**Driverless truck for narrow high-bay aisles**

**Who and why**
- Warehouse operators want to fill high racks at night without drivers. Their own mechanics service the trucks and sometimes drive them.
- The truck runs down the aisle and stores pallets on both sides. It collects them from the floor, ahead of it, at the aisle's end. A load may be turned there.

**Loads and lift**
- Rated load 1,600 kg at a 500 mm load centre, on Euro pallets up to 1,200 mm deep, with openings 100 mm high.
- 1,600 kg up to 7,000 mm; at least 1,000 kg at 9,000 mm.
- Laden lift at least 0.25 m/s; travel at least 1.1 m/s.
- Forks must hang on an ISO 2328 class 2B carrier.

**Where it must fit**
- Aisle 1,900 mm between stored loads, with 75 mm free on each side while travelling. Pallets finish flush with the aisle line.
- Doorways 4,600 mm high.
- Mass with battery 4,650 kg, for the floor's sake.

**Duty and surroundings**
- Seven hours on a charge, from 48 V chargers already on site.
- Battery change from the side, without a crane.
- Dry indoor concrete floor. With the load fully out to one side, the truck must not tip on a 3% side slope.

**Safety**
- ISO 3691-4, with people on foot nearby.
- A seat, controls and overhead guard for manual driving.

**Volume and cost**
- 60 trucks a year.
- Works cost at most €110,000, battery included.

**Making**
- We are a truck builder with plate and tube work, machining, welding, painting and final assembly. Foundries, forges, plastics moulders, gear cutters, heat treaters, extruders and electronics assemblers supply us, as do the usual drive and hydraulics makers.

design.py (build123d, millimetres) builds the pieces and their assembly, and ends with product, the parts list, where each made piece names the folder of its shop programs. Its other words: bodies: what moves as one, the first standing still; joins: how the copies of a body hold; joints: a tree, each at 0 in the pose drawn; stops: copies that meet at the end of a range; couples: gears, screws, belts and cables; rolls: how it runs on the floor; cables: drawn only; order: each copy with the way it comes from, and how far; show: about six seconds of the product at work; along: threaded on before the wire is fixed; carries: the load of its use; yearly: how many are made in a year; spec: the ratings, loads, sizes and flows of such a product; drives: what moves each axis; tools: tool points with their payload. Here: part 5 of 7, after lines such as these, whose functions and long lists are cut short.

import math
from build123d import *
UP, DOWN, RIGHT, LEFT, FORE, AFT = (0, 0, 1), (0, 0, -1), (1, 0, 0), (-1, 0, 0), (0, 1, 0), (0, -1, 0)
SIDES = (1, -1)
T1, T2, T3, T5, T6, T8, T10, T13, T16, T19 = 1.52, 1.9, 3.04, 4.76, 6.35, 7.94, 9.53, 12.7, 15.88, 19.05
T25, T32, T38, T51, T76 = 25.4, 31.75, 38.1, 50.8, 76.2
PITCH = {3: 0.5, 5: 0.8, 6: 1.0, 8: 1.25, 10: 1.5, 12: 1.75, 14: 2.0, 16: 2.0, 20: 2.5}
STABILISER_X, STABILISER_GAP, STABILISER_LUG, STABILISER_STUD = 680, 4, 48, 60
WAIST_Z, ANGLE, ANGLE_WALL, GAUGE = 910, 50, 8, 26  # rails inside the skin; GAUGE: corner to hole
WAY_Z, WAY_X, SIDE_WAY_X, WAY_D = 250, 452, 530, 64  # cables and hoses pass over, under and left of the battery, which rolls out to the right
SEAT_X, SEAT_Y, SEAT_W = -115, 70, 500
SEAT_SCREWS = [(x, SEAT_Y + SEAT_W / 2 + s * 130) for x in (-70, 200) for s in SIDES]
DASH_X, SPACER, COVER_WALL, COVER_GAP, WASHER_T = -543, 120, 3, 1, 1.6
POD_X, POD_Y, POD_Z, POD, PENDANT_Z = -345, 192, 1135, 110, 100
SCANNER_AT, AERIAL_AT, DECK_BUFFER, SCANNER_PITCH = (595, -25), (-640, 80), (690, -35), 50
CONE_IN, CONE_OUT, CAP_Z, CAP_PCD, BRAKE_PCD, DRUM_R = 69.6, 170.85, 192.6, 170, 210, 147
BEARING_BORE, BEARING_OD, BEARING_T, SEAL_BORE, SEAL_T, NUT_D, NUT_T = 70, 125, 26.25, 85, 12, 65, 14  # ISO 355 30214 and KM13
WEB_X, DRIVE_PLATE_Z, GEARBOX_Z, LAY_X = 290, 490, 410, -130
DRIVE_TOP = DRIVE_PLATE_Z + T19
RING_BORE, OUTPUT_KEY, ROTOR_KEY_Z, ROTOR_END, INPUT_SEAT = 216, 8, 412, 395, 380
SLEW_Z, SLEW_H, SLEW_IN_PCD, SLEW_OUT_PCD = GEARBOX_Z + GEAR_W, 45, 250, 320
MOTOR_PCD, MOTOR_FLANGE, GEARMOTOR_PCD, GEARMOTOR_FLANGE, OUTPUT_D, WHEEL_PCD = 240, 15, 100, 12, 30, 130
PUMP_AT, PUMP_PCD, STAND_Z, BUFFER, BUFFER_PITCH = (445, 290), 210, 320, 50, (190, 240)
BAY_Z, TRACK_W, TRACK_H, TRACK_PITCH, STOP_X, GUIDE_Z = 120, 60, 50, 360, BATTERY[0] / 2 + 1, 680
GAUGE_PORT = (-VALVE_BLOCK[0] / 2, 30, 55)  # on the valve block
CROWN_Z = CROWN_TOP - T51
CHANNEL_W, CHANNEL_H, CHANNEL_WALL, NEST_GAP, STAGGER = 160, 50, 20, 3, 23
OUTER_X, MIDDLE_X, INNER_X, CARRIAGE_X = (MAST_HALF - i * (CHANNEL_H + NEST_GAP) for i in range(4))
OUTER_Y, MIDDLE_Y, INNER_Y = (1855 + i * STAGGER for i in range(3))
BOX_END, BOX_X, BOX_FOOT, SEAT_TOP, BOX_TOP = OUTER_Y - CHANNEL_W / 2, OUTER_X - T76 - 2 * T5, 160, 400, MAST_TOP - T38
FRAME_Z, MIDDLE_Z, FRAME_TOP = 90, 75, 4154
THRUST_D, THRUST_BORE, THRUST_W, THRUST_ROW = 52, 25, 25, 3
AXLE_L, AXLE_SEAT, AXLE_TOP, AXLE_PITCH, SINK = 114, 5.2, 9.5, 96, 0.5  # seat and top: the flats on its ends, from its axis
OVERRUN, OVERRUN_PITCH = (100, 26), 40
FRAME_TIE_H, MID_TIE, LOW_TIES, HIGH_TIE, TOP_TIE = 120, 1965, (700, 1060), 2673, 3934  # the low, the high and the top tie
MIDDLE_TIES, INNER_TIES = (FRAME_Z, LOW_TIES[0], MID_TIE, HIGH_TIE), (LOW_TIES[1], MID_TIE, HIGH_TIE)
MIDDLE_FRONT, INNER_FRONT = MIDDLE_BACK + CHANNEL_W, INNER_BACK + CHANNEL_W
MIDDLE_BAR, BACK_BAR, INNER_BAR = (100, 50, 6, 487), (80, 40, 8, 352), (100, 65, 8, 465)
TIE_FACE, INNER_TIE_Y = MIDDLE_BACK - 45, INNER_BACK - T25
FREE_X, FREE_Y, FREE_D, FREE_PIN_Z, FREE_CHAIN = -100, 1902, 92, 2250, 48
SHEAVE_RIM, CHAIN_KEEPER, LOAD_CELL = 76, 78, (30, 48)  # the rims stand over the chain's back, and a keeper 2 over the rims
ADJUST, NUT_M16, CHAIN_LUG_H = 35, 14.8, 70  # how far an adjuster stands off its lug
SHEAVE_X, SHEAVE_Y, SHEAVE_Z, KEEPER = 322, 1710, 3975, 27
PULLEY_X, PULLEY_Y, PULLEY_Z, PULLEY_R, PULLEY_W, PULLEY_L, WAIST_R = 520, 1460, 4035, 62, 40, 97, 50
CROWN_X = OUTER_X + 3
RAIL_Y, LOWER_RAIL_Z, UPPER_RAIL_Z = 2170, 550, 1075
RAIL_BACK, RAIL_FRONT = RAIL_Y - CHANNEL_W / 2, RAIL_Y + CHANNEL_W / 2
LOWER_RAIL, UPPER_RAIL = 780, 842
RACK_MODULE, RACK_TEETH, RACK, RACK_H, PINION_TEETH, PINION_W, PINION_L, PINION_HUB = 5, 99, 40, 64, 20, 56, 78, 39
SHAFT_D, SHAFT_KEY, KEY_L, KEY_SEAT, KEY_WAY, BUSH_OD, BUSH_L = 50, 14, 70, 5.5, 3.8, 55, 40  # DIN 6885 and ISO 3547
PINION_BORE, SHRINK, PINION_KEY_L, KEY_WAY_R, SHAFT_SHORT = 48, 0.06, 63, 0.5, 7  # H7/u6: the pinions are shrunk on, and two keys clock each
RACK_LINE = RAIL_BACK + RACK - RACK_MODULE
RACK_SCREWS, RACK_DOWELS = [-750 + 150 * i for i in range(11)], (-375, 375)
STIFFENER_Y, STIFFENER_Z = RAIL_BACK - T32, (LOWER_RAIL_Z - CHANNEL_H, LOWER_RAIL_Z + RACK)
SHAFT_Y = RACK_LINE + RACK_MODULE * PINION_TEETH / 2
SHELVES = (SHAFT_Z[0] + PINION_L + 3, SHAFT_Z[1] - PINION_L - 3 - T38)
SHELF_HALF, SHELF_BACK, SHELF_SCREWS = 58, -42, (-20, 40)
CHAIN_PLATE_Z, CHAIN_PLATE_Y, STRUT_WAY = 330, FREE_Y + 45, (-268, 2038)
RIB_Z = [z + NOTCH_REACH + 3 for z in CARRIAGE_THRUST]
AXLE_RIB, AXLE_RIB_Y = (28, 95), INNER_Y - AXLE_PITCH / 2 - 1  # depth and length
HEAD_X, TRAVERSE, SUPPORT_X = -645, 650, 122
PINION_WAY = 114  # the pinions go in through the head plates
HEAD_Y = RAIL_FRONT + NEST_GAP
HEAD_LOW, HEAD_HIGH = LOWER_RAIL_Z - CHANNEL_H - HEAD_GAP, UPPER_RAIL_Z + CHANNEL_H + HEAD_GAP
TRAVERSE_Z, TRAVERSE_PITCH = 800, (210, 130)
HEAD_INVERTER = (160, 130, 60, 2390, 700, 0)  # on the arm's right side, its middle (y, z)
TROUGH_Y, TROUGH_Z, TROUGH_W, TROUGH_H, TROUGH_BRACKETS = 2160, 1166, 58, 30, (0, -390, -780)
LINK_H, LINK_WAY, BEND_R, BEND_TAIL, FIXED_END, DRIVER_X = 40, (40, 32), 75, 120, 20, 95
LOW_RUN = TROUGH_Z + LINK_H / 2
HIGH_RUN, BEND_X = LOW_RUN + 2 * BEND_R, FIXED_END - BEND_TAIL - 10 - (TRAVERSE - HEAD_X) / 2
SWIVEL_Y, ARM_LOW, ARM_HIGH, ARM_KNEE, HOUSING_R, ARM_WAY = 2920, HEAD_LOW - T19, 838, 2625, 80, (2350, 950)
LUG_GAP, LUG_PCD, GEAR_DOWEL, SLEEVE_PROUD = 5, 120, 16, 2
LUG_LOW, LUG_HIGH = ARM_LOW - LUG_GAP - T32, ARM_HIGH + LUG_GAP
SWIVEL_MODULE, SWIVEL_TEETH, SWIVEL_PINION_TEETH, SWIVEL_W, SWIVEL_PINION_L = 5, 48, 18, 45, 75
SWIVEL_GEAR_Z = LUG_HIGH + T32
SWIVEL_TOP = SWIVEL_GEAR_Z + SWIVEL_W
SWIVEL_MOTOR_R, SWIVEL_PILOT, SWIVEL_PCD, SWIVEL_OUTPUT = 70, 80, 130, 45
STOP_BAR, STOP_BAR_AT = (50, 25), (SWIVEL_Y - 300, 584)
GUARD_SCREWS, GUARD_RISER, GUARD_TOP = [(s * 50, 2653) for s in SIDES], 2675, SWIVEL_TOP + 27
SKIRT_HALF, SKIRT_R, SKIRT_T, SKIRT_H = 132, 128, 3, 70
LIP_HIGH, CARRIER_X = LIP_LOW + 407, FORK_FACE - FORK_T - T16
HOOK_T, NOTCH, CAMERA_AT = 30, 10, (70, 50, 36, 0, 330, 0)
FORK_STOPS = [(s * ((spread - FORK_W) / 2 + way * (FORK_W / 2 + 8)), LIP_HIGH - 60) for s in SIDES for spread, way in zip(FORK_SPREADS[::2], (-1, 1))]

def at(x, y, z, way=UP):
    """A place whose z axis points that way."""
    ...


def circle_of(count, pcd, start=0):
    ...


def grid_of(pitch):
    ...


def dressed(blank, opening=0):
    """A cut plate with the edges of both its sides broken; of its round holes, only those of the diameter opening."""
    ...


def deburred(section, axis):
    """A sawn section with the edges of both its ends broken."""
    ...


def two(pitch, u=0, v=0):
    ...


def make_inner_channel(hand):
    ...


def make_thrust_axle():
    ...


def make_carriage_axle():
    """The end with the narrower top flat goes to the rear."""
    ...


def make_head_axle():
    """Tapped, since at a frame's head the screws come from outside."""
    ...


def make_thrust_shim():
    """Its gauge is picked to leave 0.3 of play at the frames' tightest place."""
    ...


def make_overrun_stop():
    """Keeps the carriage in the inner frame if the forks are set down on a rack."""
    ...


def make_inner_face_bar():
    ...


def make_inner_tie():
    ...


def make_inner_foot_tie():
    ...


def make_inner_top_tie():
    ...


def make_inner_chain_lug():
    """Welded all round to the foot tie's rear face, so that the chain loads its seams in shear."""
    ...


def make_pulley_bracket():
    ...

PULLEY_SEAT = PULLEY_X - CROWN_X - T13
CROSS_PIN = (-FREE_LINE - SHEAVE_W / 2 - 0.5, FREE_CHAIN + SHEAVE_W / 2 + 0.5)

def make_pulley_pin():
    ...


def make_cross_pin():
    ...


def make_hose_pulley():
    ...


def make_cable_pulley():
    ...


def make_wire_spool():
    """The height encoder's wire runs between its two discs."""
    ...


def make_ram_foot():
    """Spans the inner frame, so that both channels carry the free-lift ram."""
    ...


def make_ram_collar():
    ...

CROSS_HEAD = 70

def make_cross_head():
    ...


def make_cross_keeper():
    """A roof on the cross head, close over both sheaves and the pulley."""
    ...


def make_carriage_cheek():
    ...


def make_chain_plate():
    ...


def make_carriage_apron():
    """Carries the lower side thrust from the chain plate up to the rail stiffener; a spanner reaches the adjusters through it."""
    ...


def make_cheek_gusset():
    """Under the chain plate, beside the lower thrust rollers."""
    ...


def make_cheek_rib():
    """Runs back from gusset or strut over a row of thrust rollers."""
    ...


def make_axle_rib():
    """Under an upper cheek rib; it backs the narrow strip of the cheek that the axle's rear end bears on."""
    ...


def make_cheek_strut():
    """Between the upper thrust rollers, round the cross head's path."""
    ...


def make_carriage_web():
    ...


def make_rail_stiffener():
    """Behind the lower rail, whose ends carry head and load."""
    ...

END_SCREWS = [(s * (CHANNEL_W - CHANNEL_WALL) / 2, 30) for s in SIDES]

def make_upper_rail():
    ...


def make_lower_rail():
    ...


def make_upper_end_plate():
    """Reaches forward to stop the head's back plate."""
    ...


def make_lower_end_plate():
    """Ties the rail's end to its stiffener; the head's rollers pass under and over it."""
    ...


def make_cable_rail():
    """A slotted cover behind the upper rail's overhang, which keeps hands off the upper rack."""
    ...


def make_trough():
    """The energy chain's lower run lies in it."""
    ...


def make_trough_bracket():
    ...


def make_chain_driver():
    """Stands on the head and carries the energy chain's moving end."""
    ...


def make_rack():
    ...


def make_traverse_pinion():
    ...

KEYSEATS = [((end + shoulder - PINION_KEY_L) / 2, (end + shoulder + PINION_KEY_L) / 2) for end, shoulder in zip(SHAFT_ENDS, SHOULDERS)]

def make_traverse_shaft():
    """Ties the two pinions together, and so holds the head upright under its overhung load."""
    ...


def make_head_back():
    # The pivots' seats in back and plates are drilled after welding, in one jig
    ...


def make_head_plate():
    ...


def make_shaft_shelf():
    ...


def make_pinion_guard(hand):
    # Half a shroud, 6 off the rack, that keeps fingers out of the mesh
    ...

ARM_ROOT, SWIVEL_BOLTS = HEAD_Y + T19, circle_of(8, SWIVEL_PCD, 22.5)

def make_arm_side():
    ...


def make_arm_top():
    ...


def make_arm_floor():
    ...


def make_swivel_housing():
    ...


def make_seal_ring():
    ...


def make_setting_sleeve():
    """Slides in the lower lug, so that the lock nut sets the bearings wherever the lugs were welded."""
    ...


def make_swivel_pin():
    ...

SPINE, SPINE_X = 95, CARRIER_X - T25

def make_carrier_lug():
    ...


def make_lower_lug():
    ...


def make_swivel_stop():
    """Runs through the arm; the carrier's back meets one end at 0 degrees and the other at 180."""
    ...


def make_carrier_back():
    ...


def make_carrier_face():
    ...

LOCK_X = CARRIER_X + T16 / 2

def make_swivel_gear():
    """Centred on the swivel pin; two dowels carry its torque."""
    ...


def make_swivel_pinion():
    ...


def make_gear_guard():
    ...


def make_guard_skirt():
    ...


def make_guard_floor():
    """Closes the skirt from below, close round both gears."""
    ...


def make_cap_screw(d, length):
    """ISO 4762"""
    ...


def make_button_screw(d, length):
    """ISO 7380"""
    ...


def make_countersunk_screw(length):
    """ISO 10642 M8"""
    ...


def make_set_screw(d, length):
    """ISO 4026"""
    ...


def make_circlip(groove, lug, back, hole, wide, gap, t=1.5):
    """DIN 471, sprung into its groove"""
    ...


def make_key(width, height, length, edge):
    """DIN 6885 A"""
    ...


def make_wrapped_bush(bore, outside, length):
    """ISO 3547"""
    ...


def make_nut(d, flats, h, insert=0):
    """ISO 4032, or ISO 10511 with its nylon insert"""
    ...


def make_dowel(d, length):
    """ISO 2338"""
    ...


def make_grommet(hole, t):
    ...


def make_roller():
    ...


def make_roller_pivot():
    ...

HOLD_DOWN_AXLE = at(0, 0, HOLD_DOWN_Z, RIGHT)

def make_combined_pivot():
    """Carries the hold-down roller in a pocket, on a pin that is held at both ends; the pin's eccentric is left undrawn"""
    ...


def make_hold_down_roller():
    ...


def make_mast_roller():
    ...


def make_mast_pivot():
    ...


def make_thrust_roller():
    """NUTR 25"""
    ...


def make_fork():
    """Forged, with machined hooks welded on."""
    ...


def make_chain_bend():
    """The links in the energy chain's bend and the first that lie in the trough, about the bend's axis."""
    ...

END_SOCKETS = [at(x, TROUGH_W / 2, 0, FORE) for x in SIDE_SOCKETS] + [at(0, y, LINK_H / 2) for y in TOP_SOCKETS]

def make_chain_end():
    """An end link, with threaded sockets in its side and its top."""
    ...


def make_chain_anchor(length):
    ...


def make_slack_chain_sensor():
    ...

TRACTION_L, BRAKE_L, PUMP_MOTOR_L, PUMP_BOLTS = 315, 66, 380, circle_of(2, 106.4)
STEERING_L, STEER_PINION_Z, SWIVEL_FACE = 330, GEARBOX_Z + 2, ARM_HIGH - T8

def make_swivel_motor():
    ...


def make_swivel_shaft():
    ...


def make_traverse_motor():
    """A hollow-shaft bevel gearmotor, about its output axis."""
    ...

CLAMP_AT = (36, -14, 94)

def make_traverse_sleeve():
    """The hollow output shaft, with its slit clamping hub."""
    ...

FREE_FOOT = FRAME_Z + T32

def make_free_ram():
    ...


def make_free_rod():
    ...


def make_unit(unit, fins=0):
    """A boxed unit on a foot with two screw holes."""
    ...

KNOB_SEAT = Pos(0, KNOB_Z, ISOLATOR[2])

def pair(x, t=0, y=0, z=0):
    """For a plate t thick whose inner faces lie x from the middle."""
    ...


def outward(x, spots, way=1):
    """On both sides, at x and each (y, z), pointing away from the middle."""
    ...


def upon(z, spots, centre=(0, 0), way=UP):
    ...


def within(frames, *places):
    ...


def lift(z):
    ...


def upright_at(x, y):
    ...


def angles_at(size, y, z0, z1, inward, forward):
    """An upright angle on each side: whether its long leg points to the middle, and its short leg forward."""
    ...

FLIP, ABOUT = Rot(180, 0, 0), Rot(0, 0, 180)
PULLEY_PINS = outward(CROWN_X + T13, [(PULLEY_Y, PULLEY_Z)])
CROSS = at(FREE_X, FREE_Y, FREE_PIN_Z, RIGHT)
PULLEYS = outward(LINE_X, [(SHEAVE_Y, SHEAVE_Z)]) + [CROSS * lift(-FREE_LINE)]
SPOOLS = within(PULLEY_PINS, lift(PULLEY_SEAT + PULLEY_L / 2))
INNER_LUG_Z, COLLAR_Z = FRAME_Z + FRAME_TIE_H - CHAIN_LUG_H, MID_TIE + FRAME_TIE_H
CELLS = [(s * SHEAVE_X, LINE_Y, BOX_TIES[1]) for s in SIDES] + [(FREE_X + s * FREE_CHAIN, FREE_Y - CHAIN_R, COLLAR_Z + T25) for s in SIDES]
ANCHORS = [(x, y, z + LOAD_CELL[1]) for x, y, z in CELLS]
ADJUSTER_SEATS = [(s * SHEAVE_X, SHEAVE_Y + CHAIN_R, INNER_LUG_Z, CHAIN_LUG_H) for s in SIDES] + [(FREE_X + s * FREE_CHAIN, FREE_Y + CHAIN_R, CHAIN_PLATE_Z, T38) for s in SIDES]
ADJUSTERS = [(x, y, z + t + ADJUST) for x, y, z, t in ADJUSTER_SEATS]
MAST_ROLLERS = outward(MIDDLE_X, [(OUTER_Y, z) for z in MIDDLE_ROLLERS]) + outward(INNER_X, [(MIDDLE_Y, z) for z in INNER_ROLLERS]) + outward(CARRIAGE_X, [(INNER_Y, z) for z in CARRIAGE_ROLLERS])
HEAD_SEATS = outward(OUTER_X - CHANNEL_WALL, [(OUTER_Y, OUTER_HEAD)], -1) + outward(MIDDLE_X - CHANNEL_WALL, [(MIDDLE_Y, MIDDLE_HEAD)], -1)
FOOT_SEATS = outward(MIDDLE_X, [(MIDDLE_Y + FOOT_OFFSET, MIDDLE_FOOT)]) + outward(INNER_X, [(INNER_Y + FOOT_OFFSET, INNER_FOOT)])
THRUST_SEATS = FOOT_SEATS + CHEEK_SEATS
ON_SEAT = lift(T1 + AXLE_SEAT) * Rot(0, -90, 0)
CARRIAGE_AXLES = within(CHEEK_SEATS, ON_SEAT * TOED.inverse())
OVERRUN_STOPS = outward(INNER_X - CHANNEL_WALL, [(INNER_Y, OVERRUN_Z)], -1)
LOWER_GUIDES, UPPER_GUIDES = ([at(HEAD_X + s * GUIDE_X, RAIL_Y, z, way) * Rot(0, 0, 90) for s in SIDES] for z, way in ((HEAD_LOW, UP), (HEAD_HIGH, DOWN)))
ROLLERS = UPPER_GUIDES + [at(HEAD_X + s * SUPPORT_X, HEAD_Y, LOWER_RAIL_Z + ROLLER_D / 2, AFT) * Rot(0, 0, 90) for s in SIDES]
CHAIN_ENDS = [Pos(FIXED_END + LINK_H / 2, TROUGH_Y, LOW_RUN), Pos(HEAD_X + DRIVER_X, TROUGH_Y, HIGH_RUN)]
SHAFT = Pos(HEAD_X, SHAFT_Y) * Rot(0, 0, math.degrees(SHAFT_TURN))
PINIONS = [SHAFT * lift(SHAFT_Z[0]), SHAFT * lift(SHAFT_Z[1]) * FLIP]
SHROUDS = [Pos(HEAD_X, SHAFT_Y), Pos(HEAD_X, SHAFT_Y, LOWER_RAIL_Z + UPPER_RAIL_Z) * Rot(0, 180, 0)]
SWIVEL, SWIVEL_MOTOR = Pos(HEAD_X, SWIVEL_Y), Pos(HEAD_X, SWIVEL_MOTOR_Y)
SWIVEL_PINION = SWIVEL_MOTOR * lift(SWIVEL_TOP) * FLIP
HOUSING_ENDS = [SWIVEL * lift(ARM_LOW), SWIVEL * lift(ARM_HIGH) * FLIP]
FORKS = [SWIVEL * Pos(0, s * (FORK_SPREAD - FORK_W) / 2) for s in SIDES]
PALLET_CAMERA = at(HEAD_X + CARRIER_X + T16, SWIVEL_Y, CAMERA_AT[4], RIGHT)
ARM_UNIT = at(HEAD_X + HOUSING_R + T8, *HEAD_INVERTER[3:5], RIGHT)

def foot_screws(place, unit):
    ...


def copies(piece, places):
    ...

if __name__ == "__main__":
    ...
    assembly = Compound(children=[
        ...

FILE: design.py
        *copies(dressed(make_pulley_bracket()), pair(CROWN_X, T13)),  # Pulley bracket
        *copies(make_pulley_pin(), PULLEY_PINS),  # Pulley pin
        PULLEYS[0] * make_hose_pulley(),  # Hose pulley-1
        *copies(make_cable_pulley(), PULLEYS[1:]),  # Cable pulley
        *copies(make_wire_spool(), SPOOLS),  # Wire spool
        *copies(make_circlip(33, 5.6, 3.9, 2.5, 5, 5), within(PULLEY_PINS, lift(PULLEY_SEAT + PULLEY_L + 0.55)) + within([CROSS], lift(CROSS_PIN[1] + 0.05), lift(CROSS_PIN[0] - 1.55))),  # Pin circlip
        upright_at(INNER_X, INNER_Y) * deburred(make_inner_channel(1), Axis.Z),  # Right inner channel-1
        upright_at(-INNER_X, INNER_Y) * deburred(make_inner_channel(-1), Axis.Z),  # Left inner channel-1
        *copies(deburred(make_inner_face_bar(), Axis.Z), angles_at(INNER_BAR, INNER_FRONT, FRAME_Z, FRAME_TOP, True, True)),  # Inner face bar
        Pos(0, INNER_TIE_Y, FRAME_Z) * dressed(make_inner_foot_tie()),  # Inner foot tie-1
        *copies(dressed(make_inner_tie()), [Pos(0, INNER_TIE_Y, z) for z in INNER_TIES]),  # Inner tie
        Pos(0, INNER_TIE_Y, TOP_TIE) * dressed(make_inner_top_tie()),  # Inner top tie-1
        *copies(make_inner_chain_lug(), pair(SHEAVE_X, 0, INNER_TIE_Y, INNER_LUG_Z)),  # Inner chain lug
        lift(FRAME_Z) * dressed(make_ram_foot()),  # Ram foot-1
        Pos(FREE_X, 0, COLLAR_Z) * dressed(make_ram_collar()),  # Ram collar-1
        Pos(FREE_X, FREE_Y, FREE_FOOT) * make_free_ram(),  # Free ram-1
        Pos(FREE_X, FREE_Y, FREE_FOOT) * make_free_rod(),  # Free rod-1
        Pos(FREE_X, FREE_Y, FREE_PIN_Z) * make_cross_head(),  # Cross head-1
        Pos(FREE_X, FREE_Y, FREE_PIN_Z + CHAIN_KEEPER) * dressed(make_cross_keeper()),  # Cross keeper-1
        CROSS * make_cross_pin(),  # Cross pin-1
        *copies(make_slack_chain_sensor(), [Pos(*p) for p in CELLS]),  # Slack chain sensor
        *copies(make_chain_anchor(24), [Pos(*p) for p in ANCHORS]),  # Chain anchor
        *copies(make_chain_anchor(140), [Pos(*p) for p in ADJUSTERS]),  # Chain adjuster
        *copies(make_nut(16, 24, NUT_M16), [at(x, y, z + t) for x, y, z, t in ADJUSTER_SEATS] + [at(x, y, z, DOWN) for x, y, z, _ in ADJUSTER_SEATS]),  # Adjuster nut
        *copies(make_mast_pivot(), MAST_ROLLERS),  # Mast pivot
        *copies(make_mast_roller(), MAST_ROLLERS),  # Mast roller
        *copies(make_thrust_shim(), within(HEAD_SEATS + THRUST_SEATS, *upon(0, two(AXLE_PITCH)))),  # Thrust shim
        *copies(make_head_axle(), within(HEAD_SEATS, ON_SEAT)),  # Head axle
        *copies(make_thrust_axle(), within(FOOT_SEATS, ON_SEAT)),  # Thrust axle
        *copies(make_carriage_axle(), CARRIAGE_AXLES),  # Carriage axle
        *copies(make_thrust_roller(), within(within(HEAD_SEATS + FOOT_SEATS, ON_SEAT) + CARRIAGE_AXLES, *(lift(THRUST_W * (i - 1)) for i in range(THRUST_ROW)))),  # Thrust roller
        *copies(make_countersunk_screw(35), within(HEAD_SEATS, *upon(SINK - CHANNEL_WALL, two(AXLE_PITCH), way=DOWN))),  # Head axle screw
        *copies(make_cap_screw(8, 30), within(THRUST_SEATS, *upon(T1 + AXLE_SEAT + AXLE_TOP, two(AXLE_PITCH)))),  # Thrust axle screw
        *copies(make_overrun_stop(), OVERRUN_STOPS),  # Overrun stop
        *copies(make_cap_screw(10, 35), within(OVERRUN_STOPS, *upon(T19, two(OVERRUN_PITCH)))),  # Overrun screw
        *copies(make_roller_pivot(), ROLLERS),  # Roller pivot
        *copies(make_roller(), ROLLERS),  # Roller
        *copies(make_combined_pivot(), LOWER_GUIDES),  # Combined pivot
        *copies(make_roller(), LOWER_GUIDES),  # Combined roller
        *copies(make_hold_down_roller(), within(LOWER_GUIDES, HOLD_DOWN_AXLE)),  # Hold down roller

        *copies(dressed(make_carriage_cheek()), pair(CARRIAGE_X - T19, T19)),  # Carriage cheek
        lift(CHAIN_PLATE_Z) * make_chain_plate(),  # Chain plate-1
        *copies(make_cheek_gusset(), [Pos(s * (CARRIAGE_X - T19), CHAIN_PLATE_Y + T13 / 2, CHAIN_PLATE_Z) * Rot(0, 0, 90 - 90 * s) for s in SIDES]),  # Cheek gusset
        lift(RIB_Z[1]) * make_cheek_strut(),  # Cheek strut-1
        *copies(make_cheek_rib(), [Pos(s * (CARRIAGE_X - T19), CHAIN_PLATE_Y, z + T13 / 2) * Rot(0, 90 - 90 * s, 0) for z in RIB_Z for s in SIDES]),  # Cheek rib
        *copies(make_axle_rib(), [Pos(s * (CARRIAGE_X - T19), AXLE_RIB_Y, RIB_Z[1]) * Rot(0, 0, 90 - 90 * s) for s in SIDES]),  # Axle rib
        Pos(0, STIFFENER_Y) * dressed(make_carriage_apron()),  # Carriage apron-1
        Pos(0, RAIL_BACK) * dressed(make_carriage_web()),  # Carriage web-1
        Pos(0, STIFFENER_Y + T32 / 2, sum(STIFFENER_Z) / 2) * make_rail_stiffener(),  # Rail stiffener-1
        Pos(0, RAIL_Y, UPPER_RAIL_Z) * make_upper_rail(),  # Upper rail-1
        Pos(0, RAIL_Y, LOWER_RAIL_Z) * FLIP * deburred(make_lower_rail(), Axis.X),  # Lower rail-1
        *copies(dressed(make_cable_rail()), within([Pos(0, RAIL_BACK - T6 / 2)], Location(), ABOUT)),  # Cable rail
        *copies(dressed(make_upper_end_plate()), pair(UPPER_RAIL, T13, RAIL_Y, UPPER_RAIL_Z)),  # Upper end plate
        *copies(dressed(make_lower_end_plate()), pair(LOWER_RAIL, T13, RAIL_Y, LOWER_RAIL_Z)),  # Lower end plate
        *copies(make_button_screw(10, 30), outward(UPPER_RAIL + T13, [(RAIL_Y + y, UPPER_RAIL_Z + z) for y, z in END_SCREWS])),  # End plate screw
        *copies(make_trough_bracket(), [Pos(x, 0) for x in TROUGH_BRACKETS]),  # Trough bracket
        Pos(0, TROUGH_Y, TROUGH_Z) * dressed(make_trough()),  # Trough-1
        Pos(HEAD_X + DRIVER_X, 0) * dressed(make_chain_driver()),  # Chain driver-1
        Pos(BEND_X, TROUGH_Y, LOW_RUN + BEND_R) * make_chain_bend(),  # Chain bend-1
        *copies(make_chain_end(), CHAIN_ENDS),  # Chain end
        *copies(make_cap_screw(5, 10), [CHAIN_ENDS[i // 2] * place * lift((T2, T5)[i // 2]) for i, place in enumerate(END_SOCKETS)]),  # Chain end screw
        *copies(make_rack(), [Pos(0, RACK_LINE, z) for z in (LOWER_RAIL_Z, UPPER_RAIL_Z - RACK_H)]),  # Rack
        *copies(make_cap_screw(8, 80), [at(x, RAIL_BACK + CHANNEL_WALL / 2, z, way) for z, way in ((LOWER_RAIL_Z + RACK_H, UP), (UPPER_RAIL_Z - RACK_H, DOWN)) for x in RACK_SCREWS]),  # Rack screw
        *copies(make_dowel(10, 80), [at(x, RAIL_BACK + CHANNEL_WALL / 2, z, way) for z, way in ((LOWER_RAIL_Z + RACK_H, DOWN), (UPPER_RAIL_Z - RACK_H, UP)) for x in RACK_DOWELS]),  # Rack dowel
        Pos(HEAD_X, HEAD_Y) * dressed(make_head_back()),  # Head back-1
        *copies(dressed(make_head_plate(), PINION_WAY), [Pos(HEAD_X, 0, z) for z in (ARM_LOW, HEAD_HIGH)]),  # Head plate
        *copies(make_shaft_shelf(), [Pos(HEAD_X, SHAFT_Y, z) for z in SHELVES]),  # Shaft shelf
        *copies(make_wrapped_bush(SHAFT_D, BUSH_OD, BUSH_L), [Pos(HEAD_X, SHAFT_Y, z + (T38 - BUSH_L) / 2) * Rot(0, 0, 90) for z in SHELVES]),  # Shaft bush
        *copies(make_pinion_guard(1), SHROUDS),  # Right pinion guard
        *copies(make_pinion_guard(-1), SHROUDS),  # Left pinion guard

        *copies(make_button_screw(6, 12), within([SHROUDS[0]], *outward(SHELF_HALF + T2, [(y, z + T38 / 2) for z in SHELVES for y in SHELF_SCREWS]))),  # Pinion guard screw
        SHAFT * make_traverse_shaft(),  # Traverse shaft-1
        *copies(make_traverse_pinion(), PINIONS),  # Traverse pinion
        *copies(make_key(SHAFT_KEY, 9, PINION_KEY_L, 0.5), [side * Pos(PINION_BORE / 2 - KEY_SEAT, 0, sum(span) / 2) * Rot(0, 90, 0) for side in (SHAFT, SHAFT * ABOUT) for span in KEYSEATS]),  # Shaft key
        Pos(HEAD_X, SHAFT_Y, TRAVERSE_Z) * make_traverse_motor(),  # Traverse motor-1
        SHAFT * lift(TRAVERSE_Z) * make_traverse_sleeve(),  # Traverse sleeve-1
        SHAFT * lift(TRAVERSE_Z) * at(*CLAMP_AT, AFT) * make_cap_screw(12, 40),  # Clamp screw-1
        *copies(make_cap_screw(8, 25), [at(HEAD_X + x, HEAD_Y - GEARMOTOR_FLANGE, TRAVERSE_Z + z, AFT) for x, z in grid_of(TRAVERSE_PITCH)]),  # Traverse motor screw
        *copies(dressed(make_arm_side()), within([Pos(HEAD_X, 0)], *pair(HOUSING_R, T8))),  # Arm side
        at(HEAD_X + HOUSING_R + T8, *ARM_WAY, RIGHT) * make_grommet(WAY_D, T8),  # Arm grommet-1
        ARM_UNIT * make_unit(HEAD_INVERTER),  # Head inverter-1
        *copies(make_cap_screw(6, 12), foot_screws(ARM_UNIT, HEAD_INVERTER)),  # Head inverter screw
        Pos(HEAD_X, *STOP_BAR_AT) * make_swivel_stop(),  # Swivel stop-1
        Pos(HEAD_X, 0) * make_arm_top(),  # Arm top-1
        Pos(HEAD_X, 0, ARM_LOW) * dressed(make_arm_floor()),  # Arm floor-1
        HOUSING_ENDS[0] * make_swivel_housing(),  # Swivel housing-1
        HOUSING_ENDS[1] * lift(-LUG_GAP) * make_seal_ring(),  # Seal ring-1
        SWIVEL * lift(LUG_LOW - SLEEVE_PROUD) * make_setting_sleeve(),  # Setting sleeve-1
        SWIVEL * lift(LUG_LOW - SLEEVE_PROUD) * make_swivel_pin(),  # Swivel pin-1
        SWIVEL_MOTOR * lift(SWIVEL_FACE) * FLIP * make_swivel_motor(),  # Swivel motor-1
        SWIVEL_MOTOR * lift(SWIVEL_FACE) * FLIP * make_swivel_shaft(),  # Swivel shaft-1
        *copies(make_cap_screw(10, 25), within([SWIVEL_MOTOR], *upon(ARM_HIGH, SWIVEL_BOLTS))),  # Swivel motor screw
        SWIVEL_PINION * make_swivel_pinion(),  # Swivel pinion-1
        SWIVEL_PINION * Pos(SWIVEL_OUTPUT / 2 - KEY_SEAT, 0, SWIVEL_PINION_L / 2) * Rot(0, 90, 0) * make_key(SHAFT_KEY, 9, KEY_L, 0.5),  # Swivel key-1
        SWIVEL_MOTOR * lift(SWIVEL_TOP + 0.05) * make_circlip(42.5, 6.7, 4.7, 2.5, 5, 6, 1.75),  # Swivel circlip-1
        SWIVEL * lift(SWIVEL_GEAR_Z) * make_swivel_gear(),  # Swivel gear-1
        *copies(make_cap_screw(10, 65), within([SWIVEL], *upon(SWIVEL_TOP, circle_of(4, LUG_PCD, 45)))),  # Gear screw
        *copies(make_dowel(GEAR_DOWEL, 70), within([SWIVEL], *upon(SWIVEL_TOP, circle_of(2, LUG_PCD), way=DOWN))),  # Gear dowel
        Pos(HEAD_X, 0) * dressed(make_gear_guard()),  # Gear guard-1
        Pos(HEAD_X, 0, GUARD_TOP - SKIRT_H / 2) * make_guard_skirt(),  # Guard skirt-1
        Pos(HEAD_X, 0, GUARD_TOP - SKIRT_H) * make_guard_floor(),  # Guard floor-1
        *copies(make_button_screw(6, 10), upon(ARM_HIGH + T2, GUARD_SCREWS, (HEAD_X, 0))),  # Guard screw
        SWIVEL * lift(LUG_HIGH) * dressed(make_carrier_lug()),  # Carrier lug-1
        SWIVEL * lift(LUG_LOW) * dressed(make_lower_lug()),  # Lower lug-1
        SWIVEL * Pos(SPINE_X, 0) * dressed(make_carrier_back()),  # Carrier back-1
        SWIVEL * Pos(CARRIER_X, 0) * dressed(make_carrier_face()),  # Carrier face-1
        PALLET_CAMERA * make_unit(CAMERA_AT),  # Pallet camera-1
        *copies(make_fork(), FORKS),  # Fork
        *copies(make_set_screw(12, 40), within(FORKS, Pos(LOCK_X, 0, LIP_HIGH - NOTCH + 40))),  # Fork lock screw
        *copies(make_cap_screw(10, 12), [at(HEAD_X + CARRIER_X + T16, SWIVEL_Y + y, z, RIGHT) for y, z in FORK_STOPS]),  # Fork stop
    ])


# ------------------------------------------------------------------ parts list

S235, S355, C45, CRMO = "mild steel S235", "structural steel S355", "steel C45", "alloy steel 42CrMo4"
GREY, BLACK, STEEL, ZINC, DARK = "#737578 paint", "#1b1b1c paint", "steel", "zinc steel", "blackened steel"
BLACK_PLASTIC, YELLOW, MOTOR_GREY = "#18181a plastic", "#e8c81e plastic", "#3a3d42 paint"
PIECES, COUNT = {}, {}


def enter(names, entry):
    """Names are divided by commas; a number before a name is its count."""
    for name in names.split(", "):
        count, _, rest = name.partition(" ")
        name, count = (rest, int(count)) if count.isdigit() else (name, 1)
        PIECES[name], COUNT[name] = entry(name), count


def made(material, finish, names):
    enter(names, lambda name: {"folder": name.lower().replace(" ", "_"), "material": material, "finish": finish})


def bought(names, title, finish, grams=None, threads=None, material="steel"):
    enter(names, lambda _: {"bought": title, "finish": finish, **({"material": material, "grams": grams} if grams else {}), **({"threads": threads} if threads else {})})


def threads(d, depth, places, male=False, pitch=None):
    """Threads that run from each place against its z axis."""
    return [{"male": male, "d": d, "pitch": pitch or PITCH[d], "from": [*p.position], "to": [*(p * lift(-depth)).position]} for p in places]


def stud(d, length, pitch=None, place=Location()):
    return threads(d, length, [place], True, pitch)


def the(names):
    """Copies: 'Roller' is all of them, 'Roller-3' one, 'Roller-5:8' those from 5 to 8."""
    found = []
    for name in names.split(", "):
        piece, _, span = name.partition("-")
        first, _, last = span.partition(":")
        found += [f"{piece}-{i}" for i in range(int(first or 1), int(last or first or COUNT[piece]) + 1)]
    return found


made(S355, BLACK, "Base plate, 2 Leg plate, Bulkhead, Front wall, 2 Drive web, Axle beam, 2 Wheel guard, 2 Sill, 2 Side block, 2 Stabiliser lug, 2 Bumper arm, Drive plate, Roof, 2 Roof ear, Entry panel, Entry shield")
made(S235, BLACK, "Scanner shelf, 2 Guard cap, 2 Waist rail, 2 Roof rail, 4 Ledge, Broad liner, Slim liner, Liner cap, Post lug, Post tab, 8 Roof rib, 2 Roof fascia, Deck skirt, 2 Side header, Grab rail, Dash plate, Pump stand, Cab liner, Seat plate, Lid, Pod arm, Counterweight, 2 Panel hook")
made(S235, BLACK, "Bumper deck, Bumper rim, Lidar bracket, Pump plate, Tank strap, Control shelf, 2 Hub cap, Gear guard, Guard skirt, Guard floor, 2 Steering guard, 2 Right pinion guard, 2 Left pinion guard, 2 Battery stop, 2 Battery guide")
made(S235, GREY, "Broad post, Slim post, Rear cover, Rear header, Side panel, Vented panel, Brace, 4 Brace wedge")
made(S235, "#c9cacc paint", "Sensor plate")
made("aluminium 5052-H32", "#3c3d3f paint", "Rating plate")
made("stainless steel 304", "stainless steel", "Bumper trim, 2 Mast shim, 24 Thrust shim")
made("acrylic", "#08c4e0 plastic", "2 Side strip")
made("ABS", BLACK_PLASTIC, "Dash")
made("ABS", "#707275 plastic", "Armrest")
made("HDPE", "#e6e4dc plastic", "Tank")
made("FR4", "green plastic", "Interface board")
made("ductile iron", "#c98a3c paint", "2 Wheel hub")
made(S355, STEEL, "2 Stub axle, 2 Pulley pin")
made(CRMO, STEEL, "2 Rack")
made("case-hardening steel 16MnCr5", DARK, "2 Traverse pinion, Swivel gear, Swivel pinion")
made(C45, DARK, "4 Chain sheave, Seal ring, Setting sleeve")
made(CRMO, DARK, "Ring gear, Steering pinion, Traverse shaft, Swivel pin, 2 Sheave pin, Cross pin, 4 Thrust axle, 4 Carriage axle, 4 Head axle")
made("acetal (POM)", BLACK_PLASTIC, "Hose pulley, 2 Cable pulley, 2 Wire spool")
made(S355, BLACK, "Right outer channel, Left outer channel, 2 Ram seat, 2 Rear post, 2 Post web, 2 Inner web, 2 Closing strip, 2 Ram steady, Post cap, 2 Crane lug")
made(S355, BLACK, "3 Rear tie, 2 Box tie, Centre post, Upper centre post, Switch pad, 2 Outer chain lug")
made(S235, BLACK, "2 Guard strip, 2 Cable eye, Outrigger foot, Outrigger, 2 Cable rail, 2 Upper end plate, 2 Lower end plate, Trough, 3 Trough bracket, Chain driver")
made(S355, BLACK, "Right middle channel, Left middle channel, 2 Middle face bar, 2 Middle back bar, 8 Tie foot, 2 Crown foot, 4 Middle tie, Magnet vane, Crown, 4 Sheave cheek, 2 Chain keeper, 2 Pulley bracket")
made(S355, BLACK, "Right inner channel, Left inner channel, 2 Inner face bar, Inner foot tie, 3 Inner tie, Inner top tie, 2 Overrun stop, 2 Inner chain lug, Ram foot, Ram collar, Cross head, Cross keeper")
made(S355, BLACK, "2 Carriage cheek, 2 Cheek gusset, 4 Cheek rib, 2 Axle rib, Cheek strut, Chain plate, Carriage apron, Carriage web, Rail stiffener, Upper rail, Lower rail")
made(S355, BLACK, "Head back, 2 Head plate, 2 Shaft shelf, 2 Arm side, Arm top, Arm floor, Swivel stop, Swivel housing, Carrier lug, Lower lug, Carrier back, Carrier face")

# Screws are class 8.8 or better, and go into tapped holes with medium thread locker.
for names, title, finish in [
    ("4 Block bolt", "ISO4017 M12x45", DARK), ("5 Wheel bolt", "ISO4017 M14x35", ZINC), ("3 Switch bolt", "ISO4017 M8x25", ZINC), ("8 Mast bolt", "ISO4017 M16x45", ZINC), ("4 Channel bolt", "ISO4017 M16x40", ZINC),
    ("2 Trim screw", "ISO7380 M8x16", ZINC), ("Entry screw", "ISO7380 M8x20", ZINC), ("12 Cab screw", "ISO7380 M8x16", DARK), ("9 Cover screw, 4 Hatch screw", "ISO7380 M6x12", DARK), ("4 Bumper screw, 4 Mount screw", "ISO7380 M10x20", DARK),
    ("6 Roof screw", "ISO7380 M8x30", DARK), ("2 Bracket screw, 4 Steering guard screw, 8 Pinion guard screw", "ISO7380 M6x12", DARK), ("6 Hub cap screw", "ISO7380 M6x20", DARK), ("4 Shelf screw", "ISO7380 M8x16", ZINC), ("2 Guard screw", "ISO7380 M6x10", DARK), ("4 Rating screw", "ISO7380 M3x10", ZINC),
    ("4 Pod screw", "ISO4762 M6x16", DARK), ("8 Scanner screw", "ISO4762 M5x16", ZINC), ("6 Drive plate screw, 4 Brake screw", "ISO4762 M12x40", ZINC), ("6 Outer ring screw", "ISO4762 M10x45", ZINC),
    ("6 Inner ring screw", "ISO4762 M10x80", ZINC), ("4 Traction motor screw", "ISO4762 M10x30", ZINC), ("4 Steering motor screw, Input screw", "ISO4762 M8x30", ZINC), ("4 Pump motor screw", "ISO4762 M8x25", ZINC),
    ("Strap screw", "ISO4762 M8x16", ZINC), ("20 Unit screw, 4 Sensor screw, 2 Isolator screw, 2 Junction screw", "ISO4762 M6x16", ZINC), ("2 Socket screw", "ISO4762 M6x45", ZINC), ("4 Board screw", "ISO4762 M3x8", ZINC), ("2 Rod screw", "ISO4762 M20x80", DARK),
    ("4 End plate screw", "ISO7380 M10x30", DARK), ("22 Rack screw", "ISO4762 M8x80", DARK), ("4 Traverse motor screw", "ISO4762 M8x25", ZINC), ("4 Track screw", "ISO4762 M8x20", ZINC),
    ("2 Fork lock screw", "ISO4026 M12x40", DARK), ("2 Keeper screw", "ISO4762 M6x20", ZINC), ("Clamp screw", "ISO4762 M12x40", DARK), ("2 Pump screw", "ISO4762 M10x30", ZINC), ("4 Standoff", "STANDOFF M3x16", ZINC),
    ("4 Battery stop screw, 8 Swivel motor screw", "ISO4762 M10x25", ZINC), ("4 Fork stop", "ISO4762 M10x12", DARK), ("4 Gear screw", "ISO4762 M10x65", ZINC), ("2 Plug screw", "ISO4762 M6x60", ZINC), ("2 Hook screw", "ISO4762 M8x12", ZINC),
    ("8 Head axle screw", "ISO10642 M8x35", DARK), ("16 Thrust axle screw", "ISO4762 M8x30", DARK), ("4 Overrun screw", "ISO4762 M10x35", DARK), ("4 Encoder screw, 2 Head inverter screw", "ISO4762 M6x12", DARK), ("2 Magnet screw", "ISO4762 M5x20", ZINC),
    ("4 Chain end screw", "ISO4762 M5x10", ZINC), ("4 Rack dowel", "ISO2338 10x80", STEEL), ("2 Ring dowel", "ISO2338 10x40", STEEL), ("2 Ram dowel", "ISO2338 8x70", STEEL), ("2 Gear dowel", "ISO2338 16x70", STEEL),
    ("2 Motor dowel", "ISO2338 10x30", STEEL), ("2 Steering dowel", "ISO2338 8x30", STEEL),
    ("Trim nut", "ISO7040 M8", ZINC), ("4 Rating nut", "ISO10511 M3", ZINC), ("2 Spacer nut", "ISO7040 M6", ZINC), ("4 Mount nut", "ISO7040 M10", ZINC), ("8 Adjuster nut", "ISO4032 M16", ZINC), ("2 Stabiliser nut", "ISO4035 M20", DARK),
]:
    bought(names, title, finish)

M22 = stud(22, 14, 1.5)
bought("4 Panel screw", "flat-head panel screw M8 x 16, head 44", "#b8964a paint", 72, stud(8, 16))
bought("13 Panel nut", "panel lock nut M22 x 1.5", BLACK_PLASTIC, 2, threads(22, 5, [lift(5)], pitch=1.5), "PA6")
bought("2 Stop guard", "emergency stop 22 mm with collar, 2 NC 24 V", YELLOW, 110, M22, "PA6")
bought("2 Stop button", "emergency stop 22 mm with collar, 2 NC 24 V", "#d4261c plastic", 25, material="PA6")
bought("2 Sounder", "panel sounder 24 V 1 W", BLACK_PLASTIC, 90, M22, "ABS")
bought("2 Marker lamp", "panel-mount LED marker lamp 24 V 3 W, 22 mm", BLACK_PLASTIC, 140, M22, "PC")
bought("2 Marker lens", "panel-mount LED marker lamp 24 V 3 W, 22 mm", "chrome", 30, material="PC")
bought("Rear button", "square lit stop button 24 V, 2 NC", BLACK_PLASTIC, 70, M22, "PA6")
bought("Rear button lens", "square lit stop button 24 V, 2 NC", "#f0d24a plastic", 20, material="PC")
bought("Horn", "horn 24 V 1 A", BLACK, 260, threads(8, 14, [at(0, 0, 0, DOWN)]))
bought("2 Foot button", "foot button 22 mm, 24 V", YELLOW, 45, M22, "PA6")
bought("Pedal", "accelerator pedal with Hall sensor 5 V", BLACK_PLASTIC, 520, M22, "PA6")
bought("Seat cushion", "driver's seat with presence switch", BLACK_PLASTIC, 7500, threads(8, 20, [at(x - SEAT_X, y - SEAT_Y, 0, DOWN) for x, y in SEAT_SCREWS[:2]]), "PP")
bought("Seat backrest", "driver's seat with presence switch", "#68696c plastic", 5000, threads(8, 20, [at(x - SEAT_X, y - SEAT_Y, 0, DOWN) for x, y in SEAT_SCREWS[2:]]), "PP")
bought("Seat shell", "driver's seat with presence switch", BLACK_PLASTIC, 2200, material="PP")
bought("5 Spacer post", "hexagon spacer M6 x 120, male and female", ZINC, 80, stud(6, 12) + threads(6, 14, [lift(SPACER)]))
bought("5 Cover washer", "large washer ISO7093 M6, 18 x 1.6", DARK, 2.8, material="mild steel")
bought("3 Grommet", "rubber grommet for a 20 mm hole, 20 x 16, 5 mm panel", "black rubber", 2.3, material="rubber")
bought("Steering pod", "steer-by-wire input 24 V, CAN, with key switch and a port for the display", BLACK_PLASTIC, 1600, threads(6, 14, [at(s * 30, 0, 0, DOWN) for s in SIDES]) + threads(12, 14, [at(POD / 2, 0, PENDANT_Z, RIGHT)]), "ABS")
bought("Pendant", "display with keys 24 V, on an M12 plug stem", "#8a8482 plastic", 350, stud(12, 12), "ABS")
SCANNER = "safety laser scanner 275 deg, 24 V 4 W"
bought("3 Scanner", SCANNER, BLACK_PLASTIC, 640, threads(5, 12, [at(s * SCANNER_PITCH / 2, 0, 0, DOWN) for s in SIDES]), "aluminium")
bought("3 Scanner cap", SCANNER, YELLOW, 20, material="PC")
bought("Lidar", "navigation lidar 24 V 12 W, Ethernet", BLACK_PLASTIC, 1900, threads(5, 12, [at(s * SCANNER_PITCH / 2, 25, 0, DOWN) for s in SIDES]), "aluminium")
bought("Lidar window", "navigation lidar 24 V 12 W, Ethernet", "#b9b43c plastic", 40, material="PC")
bought("Aerial", "5G stub aerial, panel mount", BLACK_PLASTIC, 130, M22, "ABS")
bought("Roof antenna", "5G and Wi-Fi blade antenna, panel mount", BLACK_PLASTIC, 90, M22, "ABS")
bought("2 Ear buffer, 2 Deck buffer", "rubber stop 34 x 20 with M12 stud", "black rubber", 45, stud(12, 14), "rubber NR")
bought("Roof dome", "domed rubber stop 56 x 16 with M12 stud", "black rubber", 60, stud(12, 14), "rubber NR")
bought("Roof camera", "panel camera 24 V 2 W, Ethernet", "stainless steel", 70, M22, "stainless steel 304")
SLEWING = "four-point slewing bearing 350 x 216 x 50, sealed"
bought("Slewing outer ring", SLEWING, STEEL, 10500, threads(10, 30, upon(DRIVE_PLATE_Z - SLEW_Z, circle_of(6, SLEW_OUT_PCD, 30))))
bought("Slewing inner ring", SLEWING, STEEL, 9500)
GEARBOX = "wheel drive gearbox, spur and bevel 20:1, 1900 N m"
bought("Gearbox case", GEARBOX, BLACK, 48000, threads(10, 20, upon(GEARBOX_Z, circle_of(6, SLEW_IN_PCD))), "ductile iron")
bought("Gearbox input", GEARBOX, STEEL, 750)
bought("Gearbox layshaft", GEARBOX, STEEL, 6000)
bought("Gearbox output", GEARBOX, STEEL, 12000, threads(14, 25, upon(-20, circle_of(5, WHEEL_PCD))))
bought("Drive wheel", "polyurethane drive wheel 343 x 135, 5 bolts on 130", "#e8862a plastic", 24000)
TRACTION = "induction traction motor 48 V 7 kW with spring-applied brake 24 V and two-channel safety encoder"
bought("Traction motor", TRACTION, MOTOR_GREY, 33000)
bought("Traction rotor", TRACTION, STEEL, 20000, threads(8, 19, [at(0, 0, ROTOR_END - DRIVE_TOP, DOWN)]))
bought("Traction brake", TRACTION, ZINC, 7500)
bought("Traction encoder", TRACTION, "aluminium", 250, material="aluminium")
STEERING = "planetary geared motor 48 V 0.6 kW, 50:1, with absolute safety encoder"
bought("Steering motor", STEERING, MOTOR_GREY, 9000)
bought("Steering shaft", STEERING, STEEL, 1000)
bought("Steering encoder", STEERING, "aluminium", 250, material="aluminium")
SWIVEL_DRIVE = "planetary geared motor 48 V 0.75 kW, 400:1, 1400 N m peak, with brake and absolute safety encoder"
bought("Swivel motor", SWIVEL_DRIVE, MOTOR_GREY, 24000, threads(10, 20, upon(0, SWIVEL_BOLTS, way=DOWN)))
bought("Swivel shaft", SWIVEL_DRIVE, STEEL, 1900)
TRAVERSE_DRIVE = "hollow-shaft bevel geared motor 48 V 1.2 kW, 78:1, with brake, absolute safety encoder and clamping hub"
bought("Traverse motor", TRAVERSE_DRIVE, MOTOR_GREY, 21000)
bought("Traverse sleeve", TRAVERSE_DRIVE, STEEL, 3000, threads(12, 30, [at(CLAMP_AT[0], 1.5, CLAMP_AT[2], AFT)]))
bought("2 Drive key", "parallel key DIN6885 A 8 x 7 x 25, steel C45", STEEL, 10)
bought("4 Shaft key", "parallel key DIN6885 A 14 x 9 x 63, steel C45", STEEL, 59)
bought("Swivel key", "parallel key DIN6885 A 14 x 9 x 70, steel C45", STEEL, 66)
bought("Pinion circlip", "shaft circlip DIN 471 30 x 1.5, groove 28.6 x 1.6", DARK, 3, material="spring steel")
bought("Swivel circlip", "shaft circlip DIN 471 45 x 1.75, groove 42.5 x 1.85", DARK, 7.5, material="spring steel")
bought("4 Pin circlip", "shaft circlip DIN 471 35 x 1.5, groove 33 x 1.6", DARK, 4, material="spring steel")
bought("Arm grommet", "rubber grommet for a 64 mm hole, 64 x 60, 8 mm panel", "black rubber", 8, material="rubber")
bought("6 Bulkhead grommet", "rubber grommet for a 64 mm hole, 64 x 60, 13 mm panel", "black rubber", 10, material="rubber")
bought("8 Way grommet", "rubber grommet for a 64 mm hole, 64 x 60, 5 mm panel", "black rubber", 6.5, material="rubber")
bought("3 Post grommet", "rubber grommet for a 12 mm hole, 12 x 8, 3 mm panel", "black rubber", 1.03, material="rubber")
for name in ("Pinion circlip", "Swivel circlip", "Pin circlip", "Grommet", "Arm grommet", "Bulkhead grommet", "Way grommet", "Post grommet"):
    PIECES[name]["flexible"] = True
bought("Steering switch", "inductive proximity switch M12 on a long stem, 24 V", "nickel", 70, stud(12, 40), "brass C360")
bought("2 Load tyre", "polyurethane tread 410 x 180 x 335", "black rubber", 9500, material="rubber")
bought("2 Wheel brake", "spring-applied drum brake 294 x 26, 24 V, 400 N m, with a boost coil of 30 W to 1000 N m", ZINC, 11000, threads(12, 24, upon(0, circle_of(2, BRAKE_PCD), way=DOWN)))
bought("6 Bearing cup", "taper roller bearing 30214, 70 x 125 x 26.25", STEEL, 412)
bought("6 Bearing cone", "taper roller bearing 30214, 70 x 125 x 26.25", STEEL, 838)
bought("4 Shaft seal", "radial shaft seal 85 x 125 x 12, NBR", "black rubber", 110, material="rubber NBR")
bought("3 Lock nut", "self-locking bearing nut KM13, M65 x 2", STEEL, 240, threads(NUT_D, NUT_T, [lift(NUT_T)], pitch=2))
bought("4 Rubber mount", "rubber mount 50 x 50, M10 stud and socket", "black rubber", 170, stud(10, 20) + threads(10, 12, [lift(BUFFER)]), "rubber NR")
POWER_PACK = "pump unit: induction motor 48 V 14 kW with gear pump 20 cm3, 250 bar, and DN32 suction elbow"
bought("Pump motor", POWER_PACK, MOTOR_GREY, 43000, threads(10, 24, upon(-8, PUMP_BOLTS, way=DOWN)))
bought("Gear pump", POWER_PACK, "aluminium", 29400)
bought("Return filter", "tank-top return filter 10 um, 60 l/min, with drop tube, push-in grommet", "aluminium", 1000, material="aluminium")
bought("Breather", "filler breather, push-in grommet", BLACK_PLASTIC, 110, material="PA6")
bought("Suction strainer", "suction strainer G1 1/4, 90 l/min, DN32 hose tail, push-in grommet", ZINC, 420)
bought("Traction inverter", "AC motor inverter 48 V 350 A, CAN, with safe torque off", "aluminium", 3600, material="aluminium")
bought("Pump inverter", "AC motor inverter 48 V 550 A, CAN, with safe torque off", "aluminium", 4100, material="aluminium")
bought("Servo inverter", "servo inverter 48 V 40 A, CAN, with safe torque off", "aluminium", 1000, material="aluminium")
bought("Head inverter", "two-axis servo inverter 48 V, 2 x 60 A, CAN, with safe torque off and brake outputs, IP65", BLACK, 1400, material="aluminium")
bought("Converter", "DC converter 48 V to 24 V 12.5 A, short-circuit proof", "aluminium", 1500, material="aluminium")
bought("Contactor", "two-pole main contactor 48 V 800 A with mirror contact, precharge, 63 A and 40 A branch fuses, coil 24 V with varistor", BLACK_PLASTIC, 3900, material="bakelite")
bought("Second contactor", "two-pole main contactor 48 V 800 A with mirror contact, 630 A main fuse and 10 A branch fuse, coil 24 V with varistor", BLACK_PLASTIC, 3900, material="bakelite")
MAIN_ISOLATOR = "enclosed two-pole battery isolator 48 V 800 A with lockable emergency knob and 160 A charge fuse, IP65"
bought("Isolator", MAIN_ISOLATOR, BLACK_PLASTIC, 3600, threads(22, 14, [KNOB_SEAT], pitch=1.5), "bakelite")
bought("Isolator knob", MAIN_ISOLATOR, "#d4261c plastic", 90, stud(22, 12, 1.5), "PA6")
bought("Valve block", "lift, lower and select valve block 24 V with load-holding check and relief at 170 bar", ZINC, 14000, threads(12, 14, [at(*GAUGE_PORT, LEFT)], pitch=1.5))
bought("Pressure sensor", "two-channel safety pressure sensor 250 bar, M12 x 1.5, 24 V", "stainless steel", 110, stud(12, 12, 1.5), "stainless steel 304")
bought("Battery", "traction battery 48 V 460 Ah, DIN 43531 A", "#4a4d52 paint", 710000, material="lead")
bought("Battery plug", "battery connector 640 A, EN 1175", "#4a4d52 plastic", 1900, material="PA6")
bought("Charge socket", "charging connector 320 A with pilot contacts, EN 1175", "#4a4d52 plastic", 900, material="PA6")
bought("2 Battery track", "battery roller track 1024 x 60, 8 rollers", ZINC, 11000, threads(10, 22, [at(s * (STOP_X + GAUGE), 0, TRACK_H) for s in SIDES]))
bought("Computer", "fanless vehicle computer 24 V 60 W", "aluminium", 3800, material="aluminium")
bought("Safety controller", "safety controller 24 V 12 W, PL e, with encoder inputs and two 10 A relay outputs", YELLOW, 1100, material="PC")
bought("Radio", "5G router with Ethernet switch 24 V 10 W", "aluminium", 600, material="aluminium")
bought("Height sensor", "safety laser distance sensor 24 V, 4 m, Ethernet", BLACK_PLASTIC, 350, material="aluminium")
bought("Junction box", "field box 24 V with Ethernet switch and safe load cell inputs, IP67", BLACK_PLASTIC, 260, material="PA6")
bought("2 Height encoder", "absolute draw-wire encoder 10 m with outlet pulley, 24 V", BLACK, 1900, material="aluminium")
bought("Pallet camera", "pallet depth camera 24 V 5 W, Ethernet", BLACK_PLASTIC, 240, material="aluminium")
bought("Mast switch", "coded magnetic safety switch 24 V, 10 mm range", BLACK_PLASTIC, 190, material="PA6")
bought("Switch magnet", "coded magnet for a safety switch, 60 x 50 x 14", BLACK_PLASTIC, 90, material="PA6")
bought("2 Fork", "forged fork arm ISO 2330, hooks ISO 2328 2B, 100 x 45 x 1070", BLACK, 55000, threads(12, HOOK_T, [at(LOCK_X, 0, LIP_HIGH + HOOK_T)]))
bought("Chain bend", "energy chain 40 x 32 inside, bend radius 75, 1000 long", BLACK_PLASTIC, 330, material="PA6")
bought("2 Chain end", "end link for an energy chain 40 x 32, with M5 sockets", BLACK_PLASTIC, 50, threads(5, 9, END_SOCKETS), "PA6")
MAIN_RAM, FREE_RAM = "plunger cylinder 56 x 3350 with tube rod 56 x 8, 250 bar, with burst valve", "single-acting hydraulic cylinder 80/50 x 1608, 250 bar, with burst valve"
bought("2 Main ram", MAIN_RAM, BLACK, 32000)
bought("2 Main rod", MAIN_RAM, "chrome", 38000, threads(20, 36, [lift(CROWN_Z - SEAT_TOP)]))
bought("Free ram", FREE_RAM, BLACK, 38000, stud(20, 28))
bought("Free rod", FREE_RAM, "chrome", 32000, stud(20, 25, place=lift(FREE_PIN_Z - CROSS_HEAD - FREE_FOOT) * FLIP))
bought("4 Slack chain sensor", "in-line tension load cell M16, 40 kN, breaks over 100 kN, two-channel 24 V", "stainless steel", 250, stud(16, 24) + threads(16, 27, [lift(LOAD_CELL[1])]), "stainless steel 420")
bought("4 Chain anchor", "leaf chain anchor bolt M16 x 24, pitch 19.05", DARK, 170, stud(16, 24))
bought("4 Chain adjuster", "leaf chain anchor bolt M16 x 140, pitch 19.05", DARK, 350, stud(16, 140))
bought("2 Stabiliser foot", "levelling foot M20 x 60 with a polyamide sole of 44, 20 kN", DARK, 240, stud(20, STABILISER_STUD))
HEAD_ROLLER = "mast roller 119.4 x 24 with weld-in pivot 40"  # sized to the channel, not from a catalogue
bought("4 Roller", HEAD_ROLLER, STEEL, 1500)
bought("4 Roller pivot", HEAD_ROLLER, STEEL, 900)
# Sized to the channel, with the axial roller of the 123 mm catalogue size 4.462, which has the same 60 mm bore
COMBINED_ROLLER = "combined mast roller 119.4 x 24 with weld-in pivot 40 and eccentric-set axial roller, 40 kN dynamic and 46 kN static, sealed and greased"
bought("2 Combined roller", COMBINED_ROLLER, STEEL, 1500)
bought("2 Combined pivot", COMBINED_ROLLER, STEEL, 700)
bought("2 Hold down roller", COMBINED_ROLLER, STEEL, 200)
MAST_ROLLER = "mast roller 119.4 x 29 with weld-in pivot 40"  # sized to the channel, not from a catalogue
bought("12 Mast roller", MAST_ROLLER, STEEL, 1800)
bought("12 Mast pivot", MAST_ROLLER, STEEL, 900)
bought("36 Thrust roller", "yoke track roller NUTR25, 25 x 52 x 25, sealed and greased", STEEL, 280)
BUSH_STRIP = "mild steel strip with sintered bronze and PTFE lining"
bought("4 Sheave bush", "wrapped composite bush 35 x 39 x 30", "tin-plated steel", 52, material=BUSH_STRIP)
bought("2 Shaft bush", "wrapped composite bush 50 x 55 x 40", "tin-plated steel", 124, material=BUSH_STRIP)


# ------------------------------------------------------------------ bodies and joins

def roller_sets(span):
    return f"Roller pivot-{span}, Roller-{span}"


def combined_rollers(span):
    return f"Combined pivot-{span}, Combined roller-{span}, Hold down roller-{span}"


def mast_rollers(span):
    return f"Mast pivot-{span}, Mast roller-{span}"


def thrust_rows(first, last):
    """Shims and rollers of these rows: 1 to 4 are at the frames' heads, 5 to 8 at their feet, 9 to 12 on the carriage."""
    return f"Thrust shim-{2 * first - 1}:{2 * last}, Thrust roller-{3 * first - 2}:{3 * last}"


BODIES = {
    "chassis": "Base plate",
    "steered gearbox": "Gearbox case, Ring gear, Slewing inner ring, Inner ring screw",
    "drive wheel": "Gearbox output, Drive wheel, Wheel bolt",
    "layshaft": "Gearbox layshaft",
    "traction rotor": "Traction rotor, Gearbox input, Drive key-2, Input screw",
    "steering pinion": "Steering shaft, Steering pinion, Drive key-1, Pinion circlip",
    "right wheel": "Wheel hub-1, Load tyre-1, Bearing cup-1:2, Shaft seal-1, Hub cap-1, Hub cap screw-1:3",
    "left wheel": "Wheel hub-2, Load tyre-2, Bearing cup-3:4, Shaft seal-2, Hub cap-2, Hub cap screw-4:6",
    "middle frame": "Right middle channel, Left middle channel, Middle face bar, Middle back bar, Tie foot, Crown foot, Middle tie, Magnet vane, Switch magnet, Magnet screw, Crown, Sheave cheek, Chain keeper, Sheave pin, Pulley bracket, Pulley pin, Keeper screw, "
                    f"Pin circlip-1:2, Main rod, Rod screw, Head axle-3:4, Head axle screw-5:8, Thrust axle-1:2, Thrust axle screw-1:4, {thrust_rows(3, 6)}, {mast_rollers('1:4')}",
    "inner frame": "Right inner channel, Left inner channel, Inner face bar, Inner foot tie, Inner tie, Inner top tie, Inner chain lug, Ram foot, Ram collar, Free ram, Slack chain sensor-3:4, Chain anchor-3:4, Chain adjuster-1:2, Adjuster nut-1:2, Adjuster nut-5:6, "
                   f"Overrun stop, Overrun screw, Height sensor, Sensor screw-1:2, Junction box, Junction screw, Thrust axle-3:4, Thrust axle screw-5:8, {thrust_rows(7, 8)}, {mast_rollers('5:8')}",
    "cross head": "Free rod, Cross head, Cross keeper, Cross pin, Pin circlip-3:4",

    "carriage": "Carriage cheek, Cheek gusset, Cheek rib, Axle rib, Cheek strut, Bulkhead grommet-6, Chain plate, Carriage apron, Carriage web, Rail stiffener, Upper rail, Lower rail, Cable rail, Upper end plate, Lower end plate, End plate screw, Rack, Rack screw, Rack dowel, "
                f"Trough, Trough bracket, Chain end-1, Chain end screw-1:2, Chain adjuster-3:4, Adjuster nut-3:4, Adjuster nut-7:8, Carriage axle, Thrust axle screw-9:16, {thrust_rows(9, 12)}, {mast_rollers('9:12')}",
    "chain bend": "Chain bend",
    "head": "Head back, Head plate, Shaft shelf, Shaft bush, Traverse motor, Traverse motor screw, Arm side, Arm top, Arm floor, Swivel housing, Bearing cup-5:6, Shaft seal-3:4, Swivel motor, Swivel motor screw, Gear guard, Guard skirt, Guard floor, Guard screw, "
            "Right pinion guard, Left pinion guard, Pinion guard screw, Arm grommet, Head inverter, Head inverter screw, Swivel stop, Chain driver, Chain end-2, Chain end screw-3:4, Roller pivot, Roller, Combined pivot, Combined roller, Hold down roller",
    "traverse shaft": "Traverse shaft, Traverse pinion, Shaft key, Traverse sleeve, Clamp screw",
    "swivel pinion": "Swivel shaft, Swivel pinion, Swivel key, Swivel circlip",
    "fork carrier": "Carrier lug, Lower lug, Carrier back, Carrier face, Swivel pin, Seal ring, Setting sleeve, Bearing cone-5:6, Lock nut-3, Swivel gear, Gear screw, Gear dowel, Pallet camera, Sensor screw-3:4, Fork stop",
    **{f"fork {i}": f"Fork-{i}" for i in (1, 2)},
